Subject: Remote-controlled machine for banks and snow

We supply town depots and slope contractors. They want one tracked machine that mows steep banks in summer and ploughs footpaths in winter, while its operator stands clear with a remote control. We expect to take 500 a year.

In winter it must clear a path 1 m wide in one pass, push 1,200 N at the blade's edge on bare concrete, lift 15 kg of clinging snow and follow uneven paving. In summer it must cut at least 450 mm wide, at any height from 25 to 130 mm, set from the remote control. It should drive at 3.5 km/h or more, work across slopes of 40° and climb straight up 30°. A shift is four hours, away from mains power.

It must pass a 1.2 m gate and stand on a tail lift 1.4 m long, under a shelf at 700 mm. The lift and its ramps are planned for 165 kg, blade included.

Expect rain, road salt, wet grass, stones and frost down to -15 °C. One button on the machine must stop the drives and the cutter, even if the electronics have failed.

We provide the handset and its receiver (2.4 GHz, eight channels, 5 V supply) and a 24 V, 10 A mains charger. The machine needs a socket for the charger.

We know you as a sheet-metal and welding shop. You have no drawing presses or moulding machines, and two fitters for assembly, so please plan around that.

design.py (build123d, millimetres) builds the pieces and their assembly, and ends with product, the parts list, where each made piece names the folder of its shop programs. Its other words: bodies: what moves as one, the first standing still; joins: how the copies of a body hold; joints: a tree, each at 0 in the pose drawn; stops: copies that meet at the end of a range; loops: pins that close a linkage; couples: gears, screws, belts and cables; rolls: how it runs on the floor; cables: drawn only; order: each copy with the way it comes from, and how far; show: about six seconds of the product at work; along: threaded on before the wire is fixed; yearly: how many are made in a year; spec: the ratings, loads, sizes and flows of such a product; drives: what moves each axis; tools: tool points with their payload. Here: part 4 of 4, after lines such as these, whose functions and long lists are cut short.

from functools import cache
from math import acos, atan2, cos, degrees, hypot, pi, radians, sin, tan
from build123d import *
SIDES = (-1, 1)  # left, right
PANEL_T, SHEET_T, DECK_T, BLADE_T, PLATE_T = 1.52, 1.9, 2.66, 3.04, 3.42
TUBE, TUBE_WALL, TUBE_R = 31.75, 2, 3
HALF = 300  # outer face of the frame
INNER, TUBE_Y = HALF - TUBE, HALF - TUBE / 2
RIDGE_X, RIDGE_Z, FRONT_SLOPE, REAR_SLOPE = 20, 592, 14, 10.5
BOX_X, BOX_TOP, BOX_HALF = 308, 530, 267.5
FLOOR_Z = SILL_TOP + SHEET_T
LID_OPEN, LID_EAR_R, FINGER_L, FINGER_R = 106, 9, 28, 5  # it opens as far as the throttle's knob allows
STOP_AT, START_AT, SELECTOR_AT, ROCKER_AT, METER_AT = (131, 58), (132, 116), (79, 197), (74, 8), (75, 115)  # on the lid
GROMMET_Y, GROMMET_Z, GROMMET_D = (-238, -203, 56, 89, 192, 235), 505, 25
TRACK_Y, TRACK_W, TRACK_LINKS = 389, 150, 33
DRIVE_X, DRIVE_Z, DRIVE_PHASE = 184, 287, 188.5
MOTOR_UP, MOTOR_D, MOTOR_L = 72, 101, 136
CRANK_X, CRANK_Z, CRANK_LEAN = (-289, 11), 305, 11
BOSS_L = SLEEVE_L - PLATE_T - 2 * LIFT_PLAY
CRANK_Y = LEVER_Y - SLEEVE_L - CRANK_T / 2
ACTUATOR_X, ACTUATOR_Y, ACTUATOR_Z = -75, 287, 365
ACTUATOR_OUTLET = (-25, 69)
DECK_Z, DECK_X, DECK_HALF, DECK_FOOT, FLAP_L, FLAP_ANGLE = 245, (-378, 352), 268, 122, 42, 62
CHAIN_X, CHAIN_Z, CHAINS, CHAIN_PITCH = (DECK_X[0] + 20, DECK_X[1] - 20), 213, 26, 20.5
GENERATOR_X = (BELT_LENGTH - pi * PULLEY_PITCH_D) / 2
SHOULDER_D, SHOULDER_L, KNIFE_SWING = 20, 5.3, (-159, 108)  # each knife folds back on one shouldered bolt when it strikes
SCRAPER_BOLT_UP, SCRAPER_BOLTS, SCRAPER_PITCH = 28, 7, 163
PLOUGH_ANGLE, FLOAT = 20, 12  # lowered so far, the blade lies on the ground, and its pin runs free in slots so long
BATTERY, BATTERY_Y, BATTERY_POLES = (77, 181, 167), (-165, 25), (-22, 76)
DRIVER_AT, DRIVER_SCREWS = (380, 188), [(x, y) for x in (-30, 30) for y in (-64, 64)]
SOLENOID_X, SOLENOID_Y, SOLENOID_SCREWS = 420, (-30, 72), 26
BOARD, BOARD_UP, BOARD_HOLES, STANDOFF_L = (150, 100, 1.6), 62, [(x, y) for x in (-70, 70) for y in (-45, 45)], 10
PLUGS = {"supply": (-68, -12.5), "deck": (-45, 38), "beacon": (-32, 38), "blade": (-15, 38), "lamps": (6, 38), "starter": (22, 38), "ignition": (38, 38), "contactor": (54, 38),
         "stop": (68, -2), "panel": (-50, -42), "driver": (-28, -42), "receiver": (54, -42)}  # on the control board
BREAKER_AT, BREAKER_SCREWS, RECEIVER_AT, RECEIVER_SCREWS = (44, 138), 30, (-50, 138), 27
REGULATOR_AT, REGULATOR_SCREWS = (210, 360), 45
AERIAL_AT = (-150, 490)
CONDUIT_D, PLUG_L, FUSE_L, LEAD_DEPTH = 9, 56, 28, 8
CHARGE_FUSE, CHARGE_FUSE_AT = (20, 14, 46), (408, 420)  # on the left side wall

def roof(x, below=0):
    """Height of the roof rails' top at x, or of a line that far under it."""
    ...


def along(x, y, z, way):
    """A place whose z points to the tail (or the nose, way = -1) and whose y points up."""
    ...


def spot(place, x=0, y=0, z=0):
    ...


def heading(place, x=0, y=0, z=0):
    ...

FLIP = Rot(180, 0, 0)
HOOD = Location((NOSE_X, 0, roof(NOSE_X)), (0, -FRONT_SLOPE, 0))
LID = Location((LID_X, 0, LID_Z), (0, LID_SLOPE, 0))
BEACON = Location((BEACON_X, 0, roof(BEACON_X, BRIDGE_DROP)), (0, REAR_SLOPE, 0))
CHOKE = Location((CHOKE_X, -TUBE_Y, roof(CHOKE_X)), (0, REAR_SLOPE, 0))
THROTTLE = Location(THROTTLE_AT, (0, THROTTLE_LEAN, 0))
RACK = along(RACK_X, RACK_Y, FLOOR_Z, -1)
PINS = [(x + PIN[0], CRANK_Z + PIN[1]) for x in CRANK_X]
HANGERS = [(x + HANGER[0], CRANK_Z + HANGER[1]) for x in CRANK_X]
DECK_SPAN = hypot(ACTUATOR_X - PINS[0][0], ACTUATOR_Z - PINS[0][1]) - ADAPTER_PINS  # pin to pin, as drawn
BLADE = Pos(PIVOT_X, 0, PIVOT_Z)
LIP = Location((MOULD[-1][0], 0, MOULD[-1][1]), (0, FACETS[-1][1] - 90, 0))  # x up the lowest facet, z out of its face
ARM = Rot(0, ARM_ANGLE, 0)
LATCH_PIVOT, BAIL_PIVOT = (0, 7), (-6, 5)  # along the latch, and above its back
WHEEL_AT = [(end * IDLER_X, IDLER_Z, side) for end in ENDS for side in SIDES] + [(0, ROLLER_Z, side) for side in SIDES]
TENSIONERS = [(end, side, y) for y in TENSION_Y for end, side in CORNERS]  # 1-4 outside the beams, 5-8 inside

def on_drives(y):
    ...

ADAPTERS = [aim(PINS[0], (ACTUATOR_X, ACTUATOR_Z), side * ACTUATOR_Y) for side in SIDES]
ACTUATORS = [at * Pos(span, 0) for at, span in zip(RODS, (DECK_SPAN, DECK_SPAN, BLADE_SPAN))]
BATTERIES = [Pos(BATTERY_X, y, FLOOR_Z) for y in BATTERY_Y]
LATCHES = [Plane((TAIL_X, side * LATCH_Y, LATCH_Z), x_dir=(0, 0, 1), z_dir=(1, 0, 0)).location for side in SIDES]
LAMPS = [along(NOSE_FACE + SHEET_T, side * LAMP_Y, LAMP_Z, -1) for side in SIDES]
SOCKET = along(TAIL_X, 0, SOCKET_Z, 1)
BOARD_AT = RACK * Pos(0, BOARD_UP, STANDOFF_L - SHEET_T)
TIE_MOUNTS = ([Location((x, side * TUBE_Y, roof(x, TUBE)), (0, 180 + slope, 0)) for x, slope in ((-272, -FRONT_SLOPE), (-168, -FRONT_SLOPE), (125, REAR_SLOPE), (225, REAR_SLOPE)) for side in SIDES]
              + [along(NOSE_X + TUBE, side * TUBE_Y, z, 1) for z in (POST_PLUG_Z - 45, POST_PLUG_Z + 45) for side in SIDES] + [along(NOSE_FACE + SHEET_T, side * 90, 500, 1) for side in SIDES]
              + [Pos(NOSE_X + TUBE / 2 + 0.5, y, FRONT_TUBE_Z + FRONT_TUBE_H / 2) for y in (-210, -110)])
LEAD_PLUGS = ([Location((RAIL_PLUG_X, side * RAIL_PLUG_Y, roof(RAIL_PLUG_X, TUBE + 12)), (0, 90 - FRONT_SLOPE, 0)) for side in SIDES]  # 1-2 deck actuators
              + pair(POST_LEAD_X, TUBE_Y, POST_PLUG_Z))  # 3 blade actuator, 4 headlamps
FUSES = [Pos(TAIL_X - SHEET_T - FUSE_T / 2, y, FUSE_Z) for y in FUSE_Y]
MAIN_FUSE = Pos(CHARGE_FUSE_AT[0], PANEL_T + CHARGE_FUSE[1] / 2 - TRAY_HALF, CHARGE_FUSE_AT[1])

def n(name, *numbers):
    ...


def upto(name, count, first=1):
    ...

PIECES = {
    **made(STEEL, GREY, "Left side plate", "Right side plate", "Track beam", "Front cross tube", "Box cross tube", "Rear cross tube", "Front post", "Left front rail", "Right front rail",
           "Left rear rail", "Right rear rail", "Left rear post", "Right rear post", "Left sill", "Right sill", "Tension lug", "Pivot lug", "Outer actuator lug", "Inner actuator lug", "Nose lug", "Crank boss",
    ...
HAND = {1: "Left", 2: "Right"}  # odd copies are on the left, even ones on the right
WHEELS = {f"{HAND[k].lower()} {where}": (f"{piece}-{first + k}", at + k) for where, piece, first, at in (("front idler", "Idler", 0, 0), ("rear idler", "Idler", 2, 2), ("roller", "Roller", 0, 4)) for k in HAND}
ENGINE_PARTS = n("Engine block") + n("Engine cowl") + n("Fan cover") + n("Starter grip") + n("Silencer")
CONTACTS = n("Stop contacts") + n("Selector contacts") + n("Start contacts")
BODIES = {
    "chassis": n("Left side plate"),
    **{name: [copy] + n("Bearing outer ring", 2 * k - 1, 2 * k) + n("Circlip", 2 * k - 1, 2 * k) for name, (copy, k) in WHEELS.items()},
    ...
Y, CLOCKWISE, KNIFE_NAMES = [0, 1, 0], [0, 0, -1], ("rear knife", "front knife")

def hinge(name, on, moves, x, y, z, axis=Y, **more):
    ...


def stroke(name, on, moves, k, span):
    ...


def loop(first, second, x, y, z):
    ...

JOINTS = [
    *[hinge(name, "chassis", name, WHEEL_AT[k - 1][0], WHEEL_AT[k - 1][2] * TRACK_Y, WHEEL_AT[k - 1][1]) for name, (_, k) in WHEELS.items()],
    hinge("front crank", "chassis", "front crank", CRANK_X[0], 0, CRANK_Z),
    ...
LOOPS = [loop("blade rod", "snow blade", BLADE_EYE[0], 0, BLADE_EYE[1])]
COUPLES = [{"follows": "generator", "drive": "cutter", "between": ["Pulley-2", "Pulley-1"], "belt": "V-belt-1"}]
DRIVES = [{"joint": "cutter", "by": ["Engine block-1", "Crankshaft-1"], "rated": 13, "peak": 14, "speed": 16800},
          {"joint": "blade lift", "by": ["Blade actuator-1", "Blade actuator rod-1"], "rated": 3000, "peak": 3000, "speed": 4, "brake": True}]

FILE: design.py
for k, side in zip(HAND, SIDES):
    hand = HAND[k].lower()
    BODIES |= {
        f"{hand} sprocket": [f"{name}-{k}" for name in ("Sprocket", "Drive shaft", "Drive key", "End washer", "Sprocket screw")],
        f"{hand} rear crank": [f"{name}-{k}" for name in ("Rear crank", "Rear crank bolt", "Rear crank pin")] + [f"{name}-{k + 2}" for name in ("Crank sleeve", "Crank nut", "Crank pin nut")],
        f"{hand} tie rod": n("Tie rod", k) + n("Clevis", k, k + 2) + n("Tie nut", k, k + 2),
        f"{hand} actuator": n("Actuator", k),
        f"{hand} rod": [f"{name}-{k}" for name in ("Actuator rod", "Rod adapter", "Adapter bolt", "Adapter nut")],
        f"{hand} latch": n("Latch lever", k), f"{hand} bail": n("Latch bail", k),
    }
    JOINTS += [
        hinge(f"{hand} track", "chassis", f"{hand} sprocket", DRIVE_X, side * TRACK_Y, DRIVE_Z, [0, -1, 0]),
        hinge(f"{hand} rear crank", "chassis", f"{hand} rear crank", CRANK_X[1], side * (HALF - BOSS_L / 2), CRANK_Z),
        hinge(f"{hand} tie rod", "front crank", f"{hand} tie rod", PINS[0][0], side * CRANK_Y, PINS[0][1]),
        hinge(f"{hand} actuator", "chassis", f"{hand} actuator", ACTUATOR_X, side * ACTUATOR_Y, ACTUATOR_Z),
        # The two deck actuators share one pair of relays and run together: cut from 21 to 151 high
        stroke(f"{hand} deck lift", f"{hand} actuator", f"{hand} rod", k - 1, DECK_SPAN),
        hinge(f"{hand} latch", "chassis", f"{hand} latch", *spot(LATCHES[k - 1], LATCH_PIVOT[0], 0, LATCH_PIVOT[1]), heading(LATCHES[k - 1], 0, 1), range=[0, 130], holds_by="hand"),
        hinge(f"{hand} bail", f"{hand} latch", f"{hand} bail", *spot(LATCHES[k - 1], BAIL_PIVOT[0], 0, BAIL_PIVOT[1]), heading(LATCHES[k - 1], 0, 1), slack=True),
    ]
    LOOPS += [loop(f"{hand} rod", "front crank", PINS[0][0], side * ACTUATOR_Y, PINS[0][1]), loop(f"{hand} tie rod", f"{hand} rear crank", PINS[1][0], side * CRANK_Y, PINS[1][1]),
              loop("deck", f"{hand} rear crank", HANGERS[1][0], side * CRANK_Y, HANGERS[1][1])]
    COUPLES += [{"follows": name, "drive": f"{hand} track", "between": [copy, f"Sprocket-{k}"], "belt": f"Track-{k}"} for name, (copy, _) in WHEELS.items() if name.startswith(hand) and "idler" in name]
    DRIVES += [{"joint": f"{hand} track", "by": [f"Gear case-{k}", f"Drive shaft-{k}"], "rated": 65, "peak": 115, "speed": 600, "brake": True},
               {"joint": f"{hand} deck lift", "by": [f"Actuator-{k}", f"Actuator rod-{k}"], "rated": 1500, "peak": 1500, "speed": 6, "brake": True}]


def joined(how, first, others):
    return [[first, other, how] for other in others]


# Welds are MIG fillets, stitched on sheet. The M12 bolts through bronze sleeves are tightened to 25 N m; the M8 pins' lock nuts are left just free
JOINS = [
    *joined("weld", "Box tray-1", n("Box cross tube") + n("Rear cross tube") + n("Rear wall") + upto("Box side", 2) + n("Louvre baffle")), *joined("weld", "Front cross tube-1", upto("Nose lug", 2) + upto("Rail tube", 2)), ["Hood-1", "Nose-1", "weld"],
    *joined("weld", "Rear wall-1", n("Lid ledge") + upto("Box side", 2)),
    *joined("weld", "Lift shaft-1", upto("Front crank", 2)), *joined("weld", "Deck-1", upto("Deck lug", 4) + upto("Chain comb", 2)),
    *joined("weld", "Mouldboard-1", upto("Blade rib", 4) + upto("End rib", 2)),
    *joined("weld", "Blade tube-1", upto("Blade rib", 4) + upto("End rib", 2) + upto("Push arm", 2) + upto("Blade lug", 2)),
    *joined("press", "Nose-1", upto("Lamp stud", 4)), *joined("press", "Electrics plate-1", upto("Standoff", 4)), *joined("press", "Deck-1", upto("Cover stud", 4)),
    *[[f"Battery-{k}", f"Terminal boot-{k}", "press"] for k in HAND],
    *joined("glue", "Nose-1", n("Tie mount", 13, 14)), ["Box tray-1", "Aerial-1", "glue"], *joined("glue", "Rear wall-1", upto("Fuse holder", 3)), ["Box side-1", "Charge fuse-1", "glue"],  # self-adhesive
    *joined("glue", "Front cross tube-1", n("Tie mount", 15, 16)), ["Lid-1", "Lid seal-1", "glue"],
    *[[f"Battery strap-{k}", pad, "glue"] for k in HAND for name in ("Battery pad", "Battery end pad") for pad in n(name, 2 * k - 1, 2 * k)],
    *joined("snap", "Lid-1", n("Rocker switch") + n("Battery meter")),
    *[[f"Headlamp-{k}", f"Headlamp lens-{k}", "glue"] for k in HAND], ["Beacon base-1", "Beacon lens-1", "glue"],
    *[[f"Chain-{k}", f"Chain rod-{1 + (k > CHAINS)}", "linked"] for k in range(1, 2 * CHAINS + 1)],
    *[[screw, shaft, "glue"] for screw, shaft in (("Sprocket screw-1", "Drive shaft-1"), ("Sprocket screw-2", "Drive shaft-2"), ("Cutter bolt-1", "Crankshaft-1"),  # medium thread locker
                                                  ("Pulley bolt-1", "Generator shaft-1"), ("Lever bolt-1", "Lift shaft-1"), ("Lever bolt-2", "Lift shaft-1"))],
    *[[bolt, f"Axle-{k}", "glue"] for k in range(1, 7) for bolt in n("Axle bolt", k, k + 6)],  # thread locker, once the tracks are tight
    *[[copy, ring, "press"] for copy, k in WHEELS.values() for ring in n("Bearing outer ring", 2 * k - 1, 2 * k)],
]
for k, hand in HAND.items():
    plate, front_rail, rear_rail, post, sill = (f"{hand} {name}-1" for name in ("side plate", "front rail", "rear rail", "rear post", "sill"))
    JOINS += [
        *joined("weld", plate, n("Track beam", k) + n("Front cross tube") + n("Chassis leg", k) + n("Stringer", k) + n("Front post", k) + n("Pivot lug", k) + n("Outer actuator lug", k) + n("Inner actuator lug", k)),
        *joined("weld", plate, n("Rail tube", k) + n("Strut", k, k + 2) + n("Gear doubler", k)), *joined("weld", f"Rail tube-{k}", n("Crank boss", k, k + 2) + n("Strut", k, k + 2)),
        *joined("weld", f"Stringer-{k}", n("Strut", k, k + 2)), *joined("crimp", front_rail, n("Hood nut", k, k + 2, k + 4)),
        *joined("weld", f"Track beam-{k}", n("Tension lug", k, k + 2, k + 4, k + 6)), *joined("weld", front_rail, n("Front post", k) + [rear_rail] + n("Roof bridge")),
        *joined("weld", post, [rear_rail, sill] + n("Rear cross tube") + n("Rear wall")), *joined("weld", rear_rail, n("Roof bridge") + n("Box tray")),
        *joined("weld", f"Chassis leg-{k}", [sill] + n("Box cross tube") + n("Stringer", k)),
        *joined("glue", front_rail, n("Tie mount", k, k + 2)), *joined("glue", rear_rail, n("Tie mount", k + 4, k + 6)), *joined("glue", f"Front post-{k}", n("Tie mount", k + 8, k + 10)),
    ]


def put(copies, way=None, travel=40, **more):
    return {"put": copies, **({"from": list(way), "travel": travel} if way else {}), **more}


def group(name, steps, way=None, travel=40, **more):
    return [{"group": name, "steps": steps}, put([f"@{name}"], way, travel, **more)]


def sided(name, count, way=1, travel=40, first=1):
    """The left copies, then the right ones, each from its own side (or from the middle, way = -1)."""
    return [put(n(name, *range(first + k, count + 1, 2)), (0, side * way, 0), travel) for k, side in enumerate(SIDES)]


ABOVE, BELOW, AHEAD, BEHIND = (0, 0, 1), (0, 0, -1), (-1, 0, 0), (1, 0, 0)
ORDER = [put(n("Box cross tube")), *sided("Chassis leg", 2), put(upto("Stringer", 2), AHEAD), put(n("Left side plate"), (0, -1, 0)), put(n("Right side plate"), (0, 1, 0)), put(n("Front cross tube"), AHEAD, 60), put(upto("Nose lug", 2), AHEAD),
         *sided("Rail tube", 2, -1), *sided("Crank boss", 4, -1), *sided("Strut", 4, -1), *sided("Gear doubler", 2, -1),
         *sided("Track beam", 2), *sided("Tension lug", 4), put(upto("Tension lug", 8, 5), BELOW, 60), *sided("Pivot lug", 2), *sided("Outer actuator lug", 2), put(upto("Inner actuator lug", 2), ABOVE),
         put(upto("Front post", 2), ABOVE), put(n("Left sill") + n("Right sill"), BEHIND), put(n("Left rear post") + n("Right rear post"), BEHIND), put(n("Rear cross tube"), BELOW),
         put(n("Box tray"), ABOVE, 240), put(n("Louvre baffle"), BEHIND), put(upto("Box side", 2), ABOVE, 220), put(n("Rear wall"), BEHIND), put(n("Lid ledge"), AHEAD),
         put(n("Left rear rail") + n("Right rear rail"), ABOVE), put(n("Left front rail") + n("Right front rail"), heading(HOOD, 0, 0, 1)),
         put(n("Roof bridge"), ABOVE, 60), *sided("Hood nut", 6, -1, 20), put(n("Tie mount", 15, 16), ABOVE, 10),
         *[put(copies, heading(BEACON, 0, 0, way), 20) for copies, way in ((n("Beacon base"), 1), (upto("Beacon screw", 2), 1), (upto("Beacon nut", 2), -1), (n("Beacon lens"), 1))],
         put(upto("Tie mount", 8), BELOW, 10), put(upto("Tie mount", 12, 9), BEHIND, 10), *[put([grommet], AHEAD, 10) for grommet in upto("Grommet", len(GROMMET_Y))],
         put(n("Regulator") + n("Aerial"), AHEAD, 10), put(n("Throttle bracket"), AHEAD, 10), put(upto("Case screw", 18, 15), AHEAD, 15),
         put(upto("Latch base", 2) + upto("Latch lever", 2) + upto("Latch bail", 2), BEHIND),
         put(upto("Latch screw", 4), BEHIND, 12), put(upto("Latch nut", 4), AHEAD, 10),
         put(upto("Fuse holder", 3), AHEAD, 10), put(n("Charging socket"), BEHIND), put(n("Case screw", 23, 24), BEHIND, 15)]
for k, (end, side, _) in enumerate(TENSIONERS, 1):
    ORDER += group(f"tensioner {k}", [put(n("Tensioner", k)), put(n("Draw screw", k), (end, 0, 0), 150), put(n("Draw nut", k), (-end, 0, 0), 140), put(n("Draw nut", k + 8), (-end, 0, 0), 70)], (end, 0, 0), 70)
    ORDER += [put(n("Draw nut", k + 16), (-end, 0, 0), 55)]
for name, (copy, k) in WHEELS.items():
    out = WHEEL_AT[k - 1][2]
    outward, inward = (0, out, 0), (0, -out, 0)
    ORDER += group(name, [put([copy]), put(n("Circlip", 2 * k - 1), inward, 10), put(n("Bearing outer ring", 2 * k - 1) + n("Bearing inner ring", 2 * k - 1), outward, 50),
                          put(n("Bearing spacer", k), outward), put(n("Bearing outer ring", 2 * k) + n("Bearing inner ring", 2 * k), outward, 25), put(n("Circlip", 2 * k), outward, 10),
                          put(n("Axle", k), inward, 70), put(n("Axle spacer", k), outward, 25)], BELOW, 160)
ORDER += [
    put(n("End washer", 5, 6), BELOW, 60), *sided("Axle washer", 6, -1, 10), *sided("Axle bolt", 6, -1, 30), put(upto("Axle shim", 6), BELOW, 50),
    *sided("Axle washer", 10, 1, 10, 7), *sided("Roller washer", 2, 1, 10), *sided("Axle bolt", 12, 1, 30, 7),
    *sided("Crank sleeve", 4, 1, 50), *sided("Crank shim", 4, 1, 10), *sided("Crank shim", 6, -1, 10, 5),
    *[put(n("Gear case", k) + n("Drive motor", k) + n("Drive shaft", k), (0, side, 0), 280) for k, side in zip(HAND, SIDES)], *sided("Gear bolt", 8, -1, 45),
    *group("front crank", [put(n("Lift shaft")), *sided("Front crank", 2)], BELOW, 400),
    *[step for k, side in zip(HAND, SIDES) for step in group(f"actuator {k}", [
        put(n("Actuator", k) + n("Actuator rod", k)), put(n("Rod adapter", k), heading(ADAPTERS[0], -1)), put(n("Adapter bolt", k), (0, side, 0)), put(n("Adapter nut", k), (0, -side, 0), 15)],
        path=[[-26, 0, 0], [0, side * 80, 0]])],
    *sided("Actuator pin", 2, 1, 50), *sided("Actuator nut", 2, -1, 15),
    *sided("Lever spacer", 2), *sided("Lift lever", 2), *sided("Lever bolt", 2, 1, 75),
    *sided("Crank washer", 2, 1, 10), *sided("Front crank bolt", 2, 1, 85), *sided("Crank nut", 2, -1, 30),
    *[step for k, side in zip(HAND, SIDES) for step in group(f"tie rod {k}", [
        put(n("Tie rod", k)), put(n("Tie nut", k), AHEAD), put(n("Tie nut", k + 2), BEHIND), put(n("Clevis", k), AHEAD), put(n("Clevis", k + 2), BEHIND)], path=[[35, 0, 0], [0, -side * 60, 0]])],
    put(upto("Rear crank", 2), BELOW, 200), *sided("Rear crank bolt", 2, 1, 75), *sided("Crank nut", 4, -1, 30, 3), *sided("Hanger sleeve", 4, -1, 15),
    *sided("Front crank pin", 2, 1, 80), *sided("Rear crank pin", 2, 1, 35), *sided("Crank pin nut", 4, -1, 20),
    *group("hood", [put(n("Hood")), put(n("Nose"), BELOW), put(upto("Lamp stud", 4), AHEAD, 15), *[put(n("Headlamp", k) + n("Headlamp lens", k), BEHIND, 20) for k in HAND],
                    put(upto("Lamp nut", 4) + n("Tie mount", 13, 14), BEHIND, 12)], heading(HOOD, 0, 0, 1), 260),
    put(upto("Hood washer", 6), BELOW, 25), *sided("Hood screw", 6, -1, 200),  # the bay is still empty, so a straight driver reaches them
    *group("deck", [
        put(n("Deck")), put(upto("Deck lug", 4), ABOVE), put(upto("Chain comb", 2), BELOW, 100), put(upto("Cover stud", 4), ABOVE, 15),
        put(n("Skirt", 1), AHEAD, 10), put(upto("Skirt washer", 4), AHEAD, 10), put(upto("Skirt bolt", 4), AHEAD, 25), put(upto("Skirt nut", 4), BEHIND, 15),
        put(n("Skirt", 2), BEHIND, 10), put(upto("Skirt washer", 8, 5), BEHIND, 10), put(upto("Skirt bolt", 8, 5), BEHIND, 25), put(upto("Skirt nut", 8, 5), AHEAD, 15),
        put(n("Generator") + n("Generator shaft"), ABOVE, 45), put(upto("Generator bolt", 4), BELOW, 25),
        put(ENGINE_PARTS + n("Crankshaft"), ABOVE, 120), put(upto("Engine bolt", 3), BELOW, 25), put(n("Cutter key") + n("Generator key"), BEHIND, 10),
        put(upto("Pulley", 2), BELOW, 100), put(n("V-belt"), in_place="wound"), put(n("End washer", 3), BELOW, 10), put(n("Pulley bolt"), BELOW, 30),  # the belt is rolled on with the generator slid in
        put(n("Belt cover"), BELOW, 120), put(upto("Cover nut", 4), BELOW, 15),
        *group("cutter", [put(n("Knife carrier")), put(upto("Knife", 2), BELOW, 20), put(upto("Knife bolt", 2), BELOW, 35), put(upto("Knife nut", 2), ABOVE, 20),
                          put(n("Cutter hub"), ABOVE, 10), put(upto("Carrier bolt", 2), BELOW, 25)], BELOW, 100),
        put(n("End washer", 4), BELOW, 10), put(n("Cutter bolt"), BELOW, 35),
        put(upto("Chain", 2 * CHAINS), BELOW, 110), put(upto("Chain rod", 2), (0, 1, 0), 570), *sided("Chain washer", 4, 1, 15), *sided("Chain nut", 4, 1, 15)], BELOW, 450),
    put(upto("Hanger washer", 4), BEHIND, 25), put(upto("Hanger nut", 4), BEHIND, 25), *sided("Hanger bolt", 4, -1, 30),  # the nuts are held in an open spanner
    *sided("Lead plug", 4, 1, 60), *sided("Side panel", 2, 1, 10), *sided("Panel screw", 18, 1, 15),
    *[put(n("Drive key", k), heading(at, 1), 10) for k, at in zip(HAND, on_drives(0))], *sided("Sprocket", 2, 1, 80), *sided("End washer", 2, 1, 10), *sided("Sprocket screw", 2, 1, 25),
    put(upto("Track", 2), in_place="wound"),  # the endless tracks are levered on with the idlers slid in
    put(n("Hand throttle") + n("Throttle knob"), heading(THROTTLE, 0, 0, 1)), put(n("Throttle nut"), path=[heading(THROTTLE, 0, 0, -18), [-45, 0, 0], [0, 0, 200]]),
    put(n("Choke lever") + n("Choke knob"), heading(CHOKE, 0, 0, 1), 45), put(n("Choke screw"), (0, 1, 0), 15),
    *group("electrics", [put(n("Electrics plate")), put(upto("Standoff", 4), BEHIND, 15), put(n("Control board") + n("Breaker") + n("Receiver"), AHEAD, 10),
                         put(upto("Board screw", 4) + upto("Case screw", 22, 19), AHEAD, 15)], path=[[-4, 0, 0], [0, 0, 220]]),
    put(n("Motor driver") + n("Main contactor") + n("Starter solenoid"), ABOVE, 220), put(upto("Case screw", 12, 3), ABOVE, 15),
    put(n("Charge fuse"), (0, 1, 0), 10), put(upto("Battery", 2), path=[[4, 0, 0], [0, 0, 220]]), put(upto("Terminal boot", 2), ABOVE, 15),
    *[step for k in HAND for step in group(f"strap {k}", [put(n("Battery strap", k)), put(n("Battery pad", 2 * k - 1), BELOW, 10), put(n("Battery pad", 2 * k), AHEAD, 10),
                                                          put(n("Battery end pad", 2 * k - 1, 2 * k), AHEAD, 30)], path=[[1.5, 0, 1.5], [0, 0, 220]])],
    put(n("Case screw", 1, 2), ABOVE, 15), put(n("Case screw", 13, 14), BEHIND, 15),
    *group("lid", [put(n("Lid")), put(n("Lid seal"), heading(LID, 0, 0, -1), 10), put(upto("Catch plate", 2), BEHIND, 10), put(upto("Latch screw", 8, 5), BEHIND, 10), put(upto("Latch nut", 8, 5), AHEAD, 10),
                   *[put(copies, heading(LID, 0, 0, 1), 25) for copies in (n("Stop collar"), n("Stop button") + n("Stop button head"), n("Selector switch") + n("Selector handle"), n("Start button"),
                                                                           n("Rocker switch") + n("Rocker"), n("Battery meter") + n("Meter display"))],
                   put(CONTACTS, heading(LID, 0, 0, -1), 20)], ABOVE, 100),
    put(upto("Lid washer", 2) + upto("Lid wave washer", 2), AHEAD, 25), *[put(n("Lid bush", k), path=[[0, -side * 6, 0], [-30, 0, 0], [0, 0, 60]]) for k, side in zip(HAND, SIDES)], *sided("Lid screw", 2, -1, 20),
    put(n("Blade actuator") + n("Blade actuator rod"), AHEAD), put(n("Actuator pin", 3), (0, -1, 0), 50), put(n("Actuator nut", 3), (0, 1, 0), 15),
    *group("snow blade", [put(n("Mouldboard")), put(upto("Blade rib", 4) + upto("End rib", 2), BEHIND), put(n("Blade tube"), heading(ARM, 1), 60), put(upto("Push arm", 2), heading(ARM, 1)),
                          put(upto("Blade lug", 2), heading(ARM, 0, 0, 1)), put(n("Scraper"), heading(LIP, 0, 0, 1)), put(n("Clamp strip"), heading(LIP, 0, 0, 1)),
                          put(upto("Scraper screw", SCRAPER_BOLTS), heading(LIP, 0, 0, 1)), put(upto("Scraper nut", SCRAPER_BOLTS), heading(LIP, 0, 0, -1), 12)], AHEAD, 100),
    *sided("Arm sleeve", 2, -1, 15), *sided("Arm washer", 2, 1, 4), *sided("Arm washer", 4, -1, 10, 3), *sided("Arm bolt", 2, 1, 45), *sided("Arm nut", 2, -1, 20),
    put(n("Blade pin"), (0, -1, 0), 45), put(n("Blade pin nut"), (0, 1, 0), 15),
]


def cable(d, *points, finish="black rubber"):
    """A smooth run through points (x, y, z) on the chassis, or (body, x, y, z)."""
    places = [Vector(p[-3:]) for p in points]
    legs = [(b - a).normalized() for a, b in zip(places, places[1:])]
    ways = [(a + b).normalized() for a, b in zip(legs[:1] + legs, legs + legs[-1:])]
    return {"d": d, "finish": finish, "through": [[p[0] if len(p) > 3 else "chassis", [round(v, 1) for v in at], [round(v, 3) for v in way]] for p, at, way in zip(points, places, ways)]}


def lead(place, x, y, z, out=14, body=()):
    """Two points: a terminal on a unit, and the straight bit that leaves it."""
    return [(*body, *spot(place, x, y, z + up)) for up in (0, out)]


def plug(name, out=24):
    return lead(BOARD_AT, *PLUGS[name], BOARD[2], out)


def pole(battery, side, out=10):
    return lead(BATTERIES[battery], BATTERY_POLES[0], side * BATTERY_POLES[1], BATTERY[2] - 2, out)


def post(solenoid, end, out=16):
    return lead(Pos(SOLENOID_X, SOLENOID_Y[solenoid], FLOOR_Z), end * 12, 0, 80, out)


def breaker(end, out=14):
    """Its stud on the batteries' side (1) or the load's."""
    return lead(RACK, BREAKER_AT[0] + end * 14, BREAKER_AT[1] - 6, 24, out)


def driver(row, y, out=22):
    return lead(Pos(*DRIVER_AT, FLOOR_Z), row * 46, y, 62, out)


def through_wall(grommet, y=0, z=0):
    return [(x, GROMMET_Y[grommet] + y, GROMMET_Z + z) for x in (BOX_X + 16, BOX_X - 14)]


def under_rail(side, lane, *xs):
    """Two conduits lie side by side under a roof rail: lane 1 outside, lane -1 inside."""
    return [(x, side * (TUBE_Y + 5 * lane), roof(x, TUBE + 11)) for x in xs]


def conduit(side, lane):
    """Out of the box and forward to the ridge."""
    y = side * 4.6 * lane
    return [*through_wall(-1 if side > 0 else 0, y), (256, side * 250 + y, 505), *under_rail(side, lane, 220 + 6 * lane, 125, RIDGE_X + 25 * (1 - lane))]


def into(place, length):
    """Into the +z end of an in-line plug or holder."""
    return lead(place, 0, 0, length / 2 - LEAD_DEPTH, LEAD_DEPTH + 6)[::-1]


def out_of(place, length):
    return into(place * FLIP, length)[::-1]


def outlet(k, body, out=18):
    return lead(ACTUATORS[k], ACTUATOR_OUTLET[0], 0, ACTUATOR_OUTLET[1], out, [body])[::-1]


def to_rail_plug(k):
    return [*conduit(SIDES[k], -1), *into(LEAD_PLUGS[k], PLUG_L)]


def to_post_plug(k):
    side = SIDES[k]
    return [*conduit(side, 1), *under_rail(side, 1, -60, -168, -272), (-336, side * TUBE_Y, 456), *into(LEAD_PLUGS[k + 2], PLUG_L)]


def motor_lead(side):
    """Down into the motor's end shield."""
    y, top = side * (HALF - 106), DRIVE_Z + MOTOR_UP + MOTOR_D / 2
    return [(250, y, 500), (205, y, 474), (DRIVE_X, y, top + 22), (DRIVE_X, y, top)]


def from_lid(at, depth, lane, out=10):
    """Forward under the lid to its hinge, then down in a bow that gives the slack for opening."""
    y = 152 + 5 * lane
    return [*lead(LID, *at, -depth, -out, ["lid"]), *[("lid", *spot(LID, x, y, z)) for x, z in ((at[0] - 12, -depth - out), (28, -24))],
            (330, y, 478), (344, y, 430), (358, y, 392), (390, y - 6, 390), (402, y - 30, 422 + 4 * lane)]


def on_deck(*points):
    return [("deck", x, y, DECK_Z + z) for x, y, z in points]


RED = "red rubber"
# Rails: 24 V from two batteries in series, 20 Ah, behind a 100 A breaker; 5 V 1 A from the board's converter; 55 A from the generator's regulator, at the batteries' float
# voltage of 27.4 V, at which they limit their own charge. That joins on the batteries' side of the breaker through a 70 A fuse, so the open breaker leaves all else dead and stops the engine.
# The returns, the engine's earth among them, meet at the second battery's minus; the frame carries no current. The leads to board, actuators and charging socket start at 20 A fuses.
# Track motors, 800 W and 60 A peak each: the dual driver, fed through the main contactor; one cable each with 3 x 6 mm2, Hall sensors and brake.
# Deck actuators, 2 x 3 A: 16 A relays K1 and K2, side conduits. Blade actuator, 3 A: K3 and K4, left conduit. All are fed through the main contactor; their end switches are inside them.
# Headlamps: K5, right conduit. Beacon: on with the board. Starter motor, 100 A: starter solenoid, from K6. Ignition: earthed by K7 unless that is on.
# Main contactor and the carburettor's fuel valve: K8, whose contact is fed through the stop button's second contact. The valve shuts without current, so the engine stops even if its lead breaks or is unplugged.
# All relay coils but the lamps' get their 24 V through the stop button, which so cuts every drive, sets the brakes and stops the engine without software.
# Selector: switches the board's own 3 A. Start button, lamp rocker and battery meter: panel plug. Receiver: 5 V and serial channel data; its aerial is outside the steel box.
# No two plugs on the board are alike.
# Leads to the engine and generator hang in loops that follow the deck's 130 mm of travel. Cable ties and the conduits' ribs are left out
CABLES = [
    cable(7, *pole(0, 1), *pole(1, -1)[::-1], finish=RED),
    cable(7, *pole(0, -1, 12), (356, -240, 503), (392, -238, 492), (404, -228, 466), *breaker(1)[::-1], finish=RED),
    cable(7, *breaker(-1), (410, -160, 460), (408, -80, 450), *post(0, -1)[::-1], finish=RED),
    cable(7, *post(0, 1), (440, 10, 440), (440, 110, 436), *driver(1, -36)[::-1], finish=RED),
    cable(7, *pole(1, 1), (326, 120, 494), (324, 134, 452), *driver(-1, -36)[::-1]),
    cable(7, *post(0, -1), (408, 17, 438), *post(1, -1)[::-1], finish=RED),
    cable(7, *post(1, 1), (420, 84, 450), (398, 70, 490), (362, 50, 502), *through_wall(2, -4, -3), (272, 56, 486), (278, 84, 420), (282, 112, 340), (262, 130, 288),
          *on_deck((215, 142, 32), (170, 146, 66), (115, 156, 104), (40, 166, 108), (5, 160, 94), (-15, 142, 90)), finish=RED),  # starter
    cable(7, *pole(1, 1), (340, 74, 500), *through_wall(2, 4, -3), (278, 66, 484), (286, 92, 420), (290, 120, 338), (270, 140, 282),
          *on_deck((215, 152, 20), (150, 142, 20), (90, 118, 48), (52, 86, 42), (48, 88, 22))),  # the engine's earth
    cable(5, *plug("ignition"), (404, -150, 440), (400, -30, 470), (396, 30, 500), (358, 48, 510), *through_wall(2, 0, 4), (264, 40, 496), (266, -10, 440), (272, -80, 390), (254, -114, 305),
          *on_deck((205, -124, 38), (165, -116, 72), (128, -108, 110), (85, -100, 118))),
    cable(4, *on_deck((165, -116, 72), (110, -128, 44), (0, -128, 28), (-110, -104, 28), (-148, -86, 30), (-166, -85, 30))),  # on to the fuel valve
    cable(11, *on_deck((GENERATOR_X, 54, 104), (GENERATOR_X + 2, 84, 108)), (246, 116, 384), (254, 150, 424), (256, 190, 432), (254, 212, 398), *lead(along(BOX_X, *REGULATOR_AT, -1), 0, 0, 33)[::-1]),
    cable(6, (300, REGULATOR_AT[0] + 8, REGULATOR_AT[1] + 33), (294, 196, 420), (284, 116, 444), (272, 96, 484), *through_wall(3, 4)[::-1], (366, 88, 502), (408, 54, 484), (412, -20, 474), (402, -110, 444), (402, -190, 396), (406, -236, 372),
          *out_of(MAIN_FUSE, CHARGE_FUSE[2])[::-1], finish=RED),
    cable(6, *into(MAIN_FUSE, CHARGE_FUSE[2])[::-1], (410, -240, 464), *breaker(1, 10)[::-1], finish=RED),
    cable(6, (300, REGULATOR_AT[0] - 8, REGULATOR_AT[1] + 33), (292, 184, 414), (282, 108, 438), (268, 86, 484), *through_wall(3, -4)[::-1], (338, 88, 504), *pole(1, 1)[::-1]),
    cable(5, *lead(SOCKET, -4, 0, -20, -8), (440, 18, 398), (456, 34, 408), *out_of(FUSES[2], FUSE_L)[::-1], finish=RED),
    cable(5, *into(FUSES[2], FUSE_L)[::-1], (446, 24, 474), (420, -14, 450), *post(0, -1, 10)[::-1], finish=RED),
    cable(5, *post(0, 1, 8), (448, -26, 414), *out_of(FUSES[1], FUSE_L)[::-1], finish=RED),
    cable(5, *into(FUSES[1], FUSE_L)[::-1], (446, -46, 474), (420, -72, 440), (412, -88, 396), *plug("supply")[::-1], finish=RED),
    cable(5, *lead(SOCKET, 4, 0, -20, -8), (438, 24, 372), (450, 70, 376), (430, 112, 392), (370, 128, 404), *driver(-1, -36, 16)[::-1]),
    cable(13, *driver(-1, 0), (346, 194, 470), *through_wall(4), *motor_lead(1)),
    cable(13, *driver(1, 0), (422, 150, 446), (410, 80, 454), (406, 20, 486), (402, -50, 500), (382, -150, 509), (352, -196, 507), *through_wall(1, 2.5), *motor_lead(-1)),
    cable(CONDUIT_D, *plug("deck"), (406, -150, 456), (396, -206, 496), (362, -228, 508), *to_rail_plug(0)),
    cable(CONDUIT_D, *plug("deck"), (402, -80, 446), (414, 40, 452), (410, 140, 452), (368, 212, 456), (348, 228, 492), *to_rail_plug(1)),
    *[cable(CONDUIT_D, *out_of(LEAD_PLUGS[k], PLUG_L), (-108, side * 276, 500), (-120, side * TUBE_Y, 476), *outlet(k, f"{HAND[k + 1].lower()} actuator")) for k, side in enumerate(SIDES)],
    cable(CONDUIT_D, *plug("blade"), (408, -180, 456), (398, -224, 496), (362, -243, 508), *to_post_plug(0)),
    cable(CONDUIT_D, *out_of(LEAD_PLUGS[2], PLUG_L), (-364, -270, 338), (-380, -242, 327),  # tied along the top of the cross tube, where the deck can't reach
          *[spot(at, 0, 0, 5 + CONDUIT_D / 2) for at in TIE_MOUNTS[14:]], (-390, -74, 324), (-404, -50, 324), (-428, -42, 338), (-446, -40, 368), (-468, -18, 386), *outlet(2, "blade actuator", 14)),
    cable(CONDUIT_D, *plug("lamps"), (402, -100, 434), (422, 40, 444), (420, 150, 440), (376, 232, 452), (350, 240, 492), *to_post_plug(1)),
    cable(CONDUIT_D, *out_of(LEAD_PLUGS[3], PLUG_L), (-356, 268, 342), (-346, 240, 350), (-340, 212, 386), *lead(LAMPS[1], 0, 0, -34, -14)[::-1]),
    cable(4, *lead(LAMPS[1], 0, 10, -34, -12), (-372, 160, 466), (-393, 90, 500), (-393, 0, 500), (-393, -90, 500), (-372, -160, 466), *lead(LAMPS[0], 0, 10, -34, -12)[::-1]),
    cable(4, *plug("beacon"), (410, -164, 470), (394, -206, 510), *through_wall(1, -7), (250, -226, 518), (170, -250, 524), (104, -254, 538), (70, -230, 562), (60, -120, 570), (56, -24, 564),
          *lead(BEACON, 0, 0, 0, -14)[::-1]),
    cable(5, *from_lid(STOP_AT, 42, 0), (403, 20, 424), (403, -90, 422), (410, -190, 404), *plug("stop")[::-1]),
    cable(5, *from_lid(START_AT, 42, 1), (401, 20, 418), (400, -44, 408), (406, -84, 368), *plug("panel")[::-1]),
    cable(3, *lead(LID, *ROCKER_AT, -18, -4, ["lid"]), ("lid", *spot(LID, ROCKER_AT[0], 44, -22)), *from_lid(METER_AT, 20, 2, 7)[1:], (400, 20, 429), (399, -46, 414), (404, -88, 372), *plug("panel")[::-1]),
    cable(3, *from_lid(METER_AT, 20, 3), (400, 20, 433), (399, -48, 418), (408, -80, 366), *plug("panel")[::-1]),
    cable(5, *from_lid(SELECTOR_AT, 42, 4), (404, 40, 434), (406, -60, 428), *plug("supply")[::-1], finish=RED),
    cable(5, *from_lid(SELECTOR_AT, 42, 5), (430, 104, 462), (450, 86, 478), *into(FUSES[0], FUSE_L), finish=RED),
    cable(5, *out_of(FUSES[0], FUSE_L), (452, 52, 410), (436, 20, 424), (418, -8, 436), *post(0, -1)[::-1], finish=RED),
    cable(5, *plug("supply"), (404, -70, 404), (401, -36, 432), (401, 20, 448), (400, 90, 480), (386, 104, 499), (356, 102, 500), *pole(1, 1)[::-1]),
    cable(4, *plug("driver"), (418, -100, 346), (440, -62, 342), (452, -30, 342), (452, 72, 344), (448, 104, 366), (438, 128, 402), *driver(1, -20)[::-1]),
    cable(3, *plug("receiver"), (414, -200, 376), (418, -140, 440), *lead(RACK, *RECEIVER_AT, 14)[::-1]),
    cable(2, *lead(RACK, RECEIVER_AT[0] - 10, RECEIVER_AT[1], 14), (420, -130, 488), (404, -196, 504), (370, -207, 513), *through_wall(1, -3.5, 6), (280, -186, 504), *lead(along(BOX_X, *AERIAL_AT, -1), 0, 0, 10, 10)[::-1]),
    cable(3, *plug("contactor"), (408, -170, 402), (412, -80, 388), (SOLENOID_X, SOLENOID_Y[0] - 18, FLOOR_Z + 57)),
    cable(3, *plug("starter"), (404, -120, 408), (400, -34, 396), (404, 24, 390), (SOLENOID_X, SOLENOID_Y[1] - 18, FLOOR_Z + 57)),
    cable(6, *lead(THROTTLE, 0, 0, -14, -30), (214, 112, 392), (212, 30, 392), (216, -60, 390), (212, -116, 345), *on_deck((178, -130, 76), (138, -104, 100), (85, -86, 118))),  # throttle
    cable(5, spot(CHOKE, 24, 12, 9), spot(CHOKE, 52, 28, 2), (250, -236, 528), (252, -226, 470), (196, -226, 432), (40, -204, 420), (-110, -170, 420), *on_deck((-170, -112, 160), (-175, -100, 119))),  # choke
]

product = {
    "name": "Remote-controlled tracked slope mower with snow blade",
    "yearly": 500,
    "pieces": PIECES, "bodies": BODIES, "joins": JOINS, "joints": JOINTS, "loops": LOOPS, "couples": COUPLES, "drives": DRIVES, "cables": CABLES, "order": ORDER,
    "stops": [{"joint": "lid", "at": 0, "between": ["Lid-1", "Rear wall-1"]}, {"joint": "lid", "at": LID_OPEN, "between": ["Lid-1", "Box tray-1"]},
              *[{"joint": name, "at": at, "between": [f"Knife-{k}", "Knife carrier-1"]} for k, name in enumerate(KNIFE_NAMES, 1) for at in KNIFE_SWING]],
    "rolls": {"along": [-1, 0, 0], "wheels": [[f"{hand.lower()} roller", f"Roller-{k}"] for k, hand in HAND.items()]},
    "tools": [{"on": "Mouldboard-1", "at": spot(BLADE * LIP), "payload_kg": 15}],
    "show": [{"move": {"blade lift": 35}, "seconds": 1},
             {"move": {"roll": 660, "left track": 360, "right track": 360}, "seconds": 2, "steady": True},
             {"move": {"blade lift": 0, "left deck lift": -30, "cutter": 720}, "seconds": 1.2},
             {"move": {"roll": 330, "left track": 180, "right track": 180, "cutter": 2520}, "seconds": 1.2, "steady": True},
             {"move": {"left deck lift": 0, "cutter": 2880}, "seconds": 0.8}],
    "spec": {"grams": 165000,
             "volts": 24, "size": [None, 1000, 640],
             "work": [{"drive": "blade lift", "by": "motor", "out": "snow blade", "travel": 25, "newtons": 272000, "rated": 3000},  # the full push at the ground, blade and snow, about the pivot
                      {"drive": "left deck lift", "by": "motor", "out": "front crank", "travel": 42, "newtons": 72000, "rated": 3000}],  # the deck on both actuators
             "loads": [{"on": "Mouldboard-1", "newtons": 1200, "way": heading(Rot(0, PLOUGH_ANGLE, 0), 1), "at": spot(BLADE * LIP, 0, 0, BLADE_T)},  # what the tracks can push on concrete, as it meets the lowered blade
                       *[{"joint": f"{hand.lower()} track", "newton_metres": 115} for hand in HAND.values()]]},
}
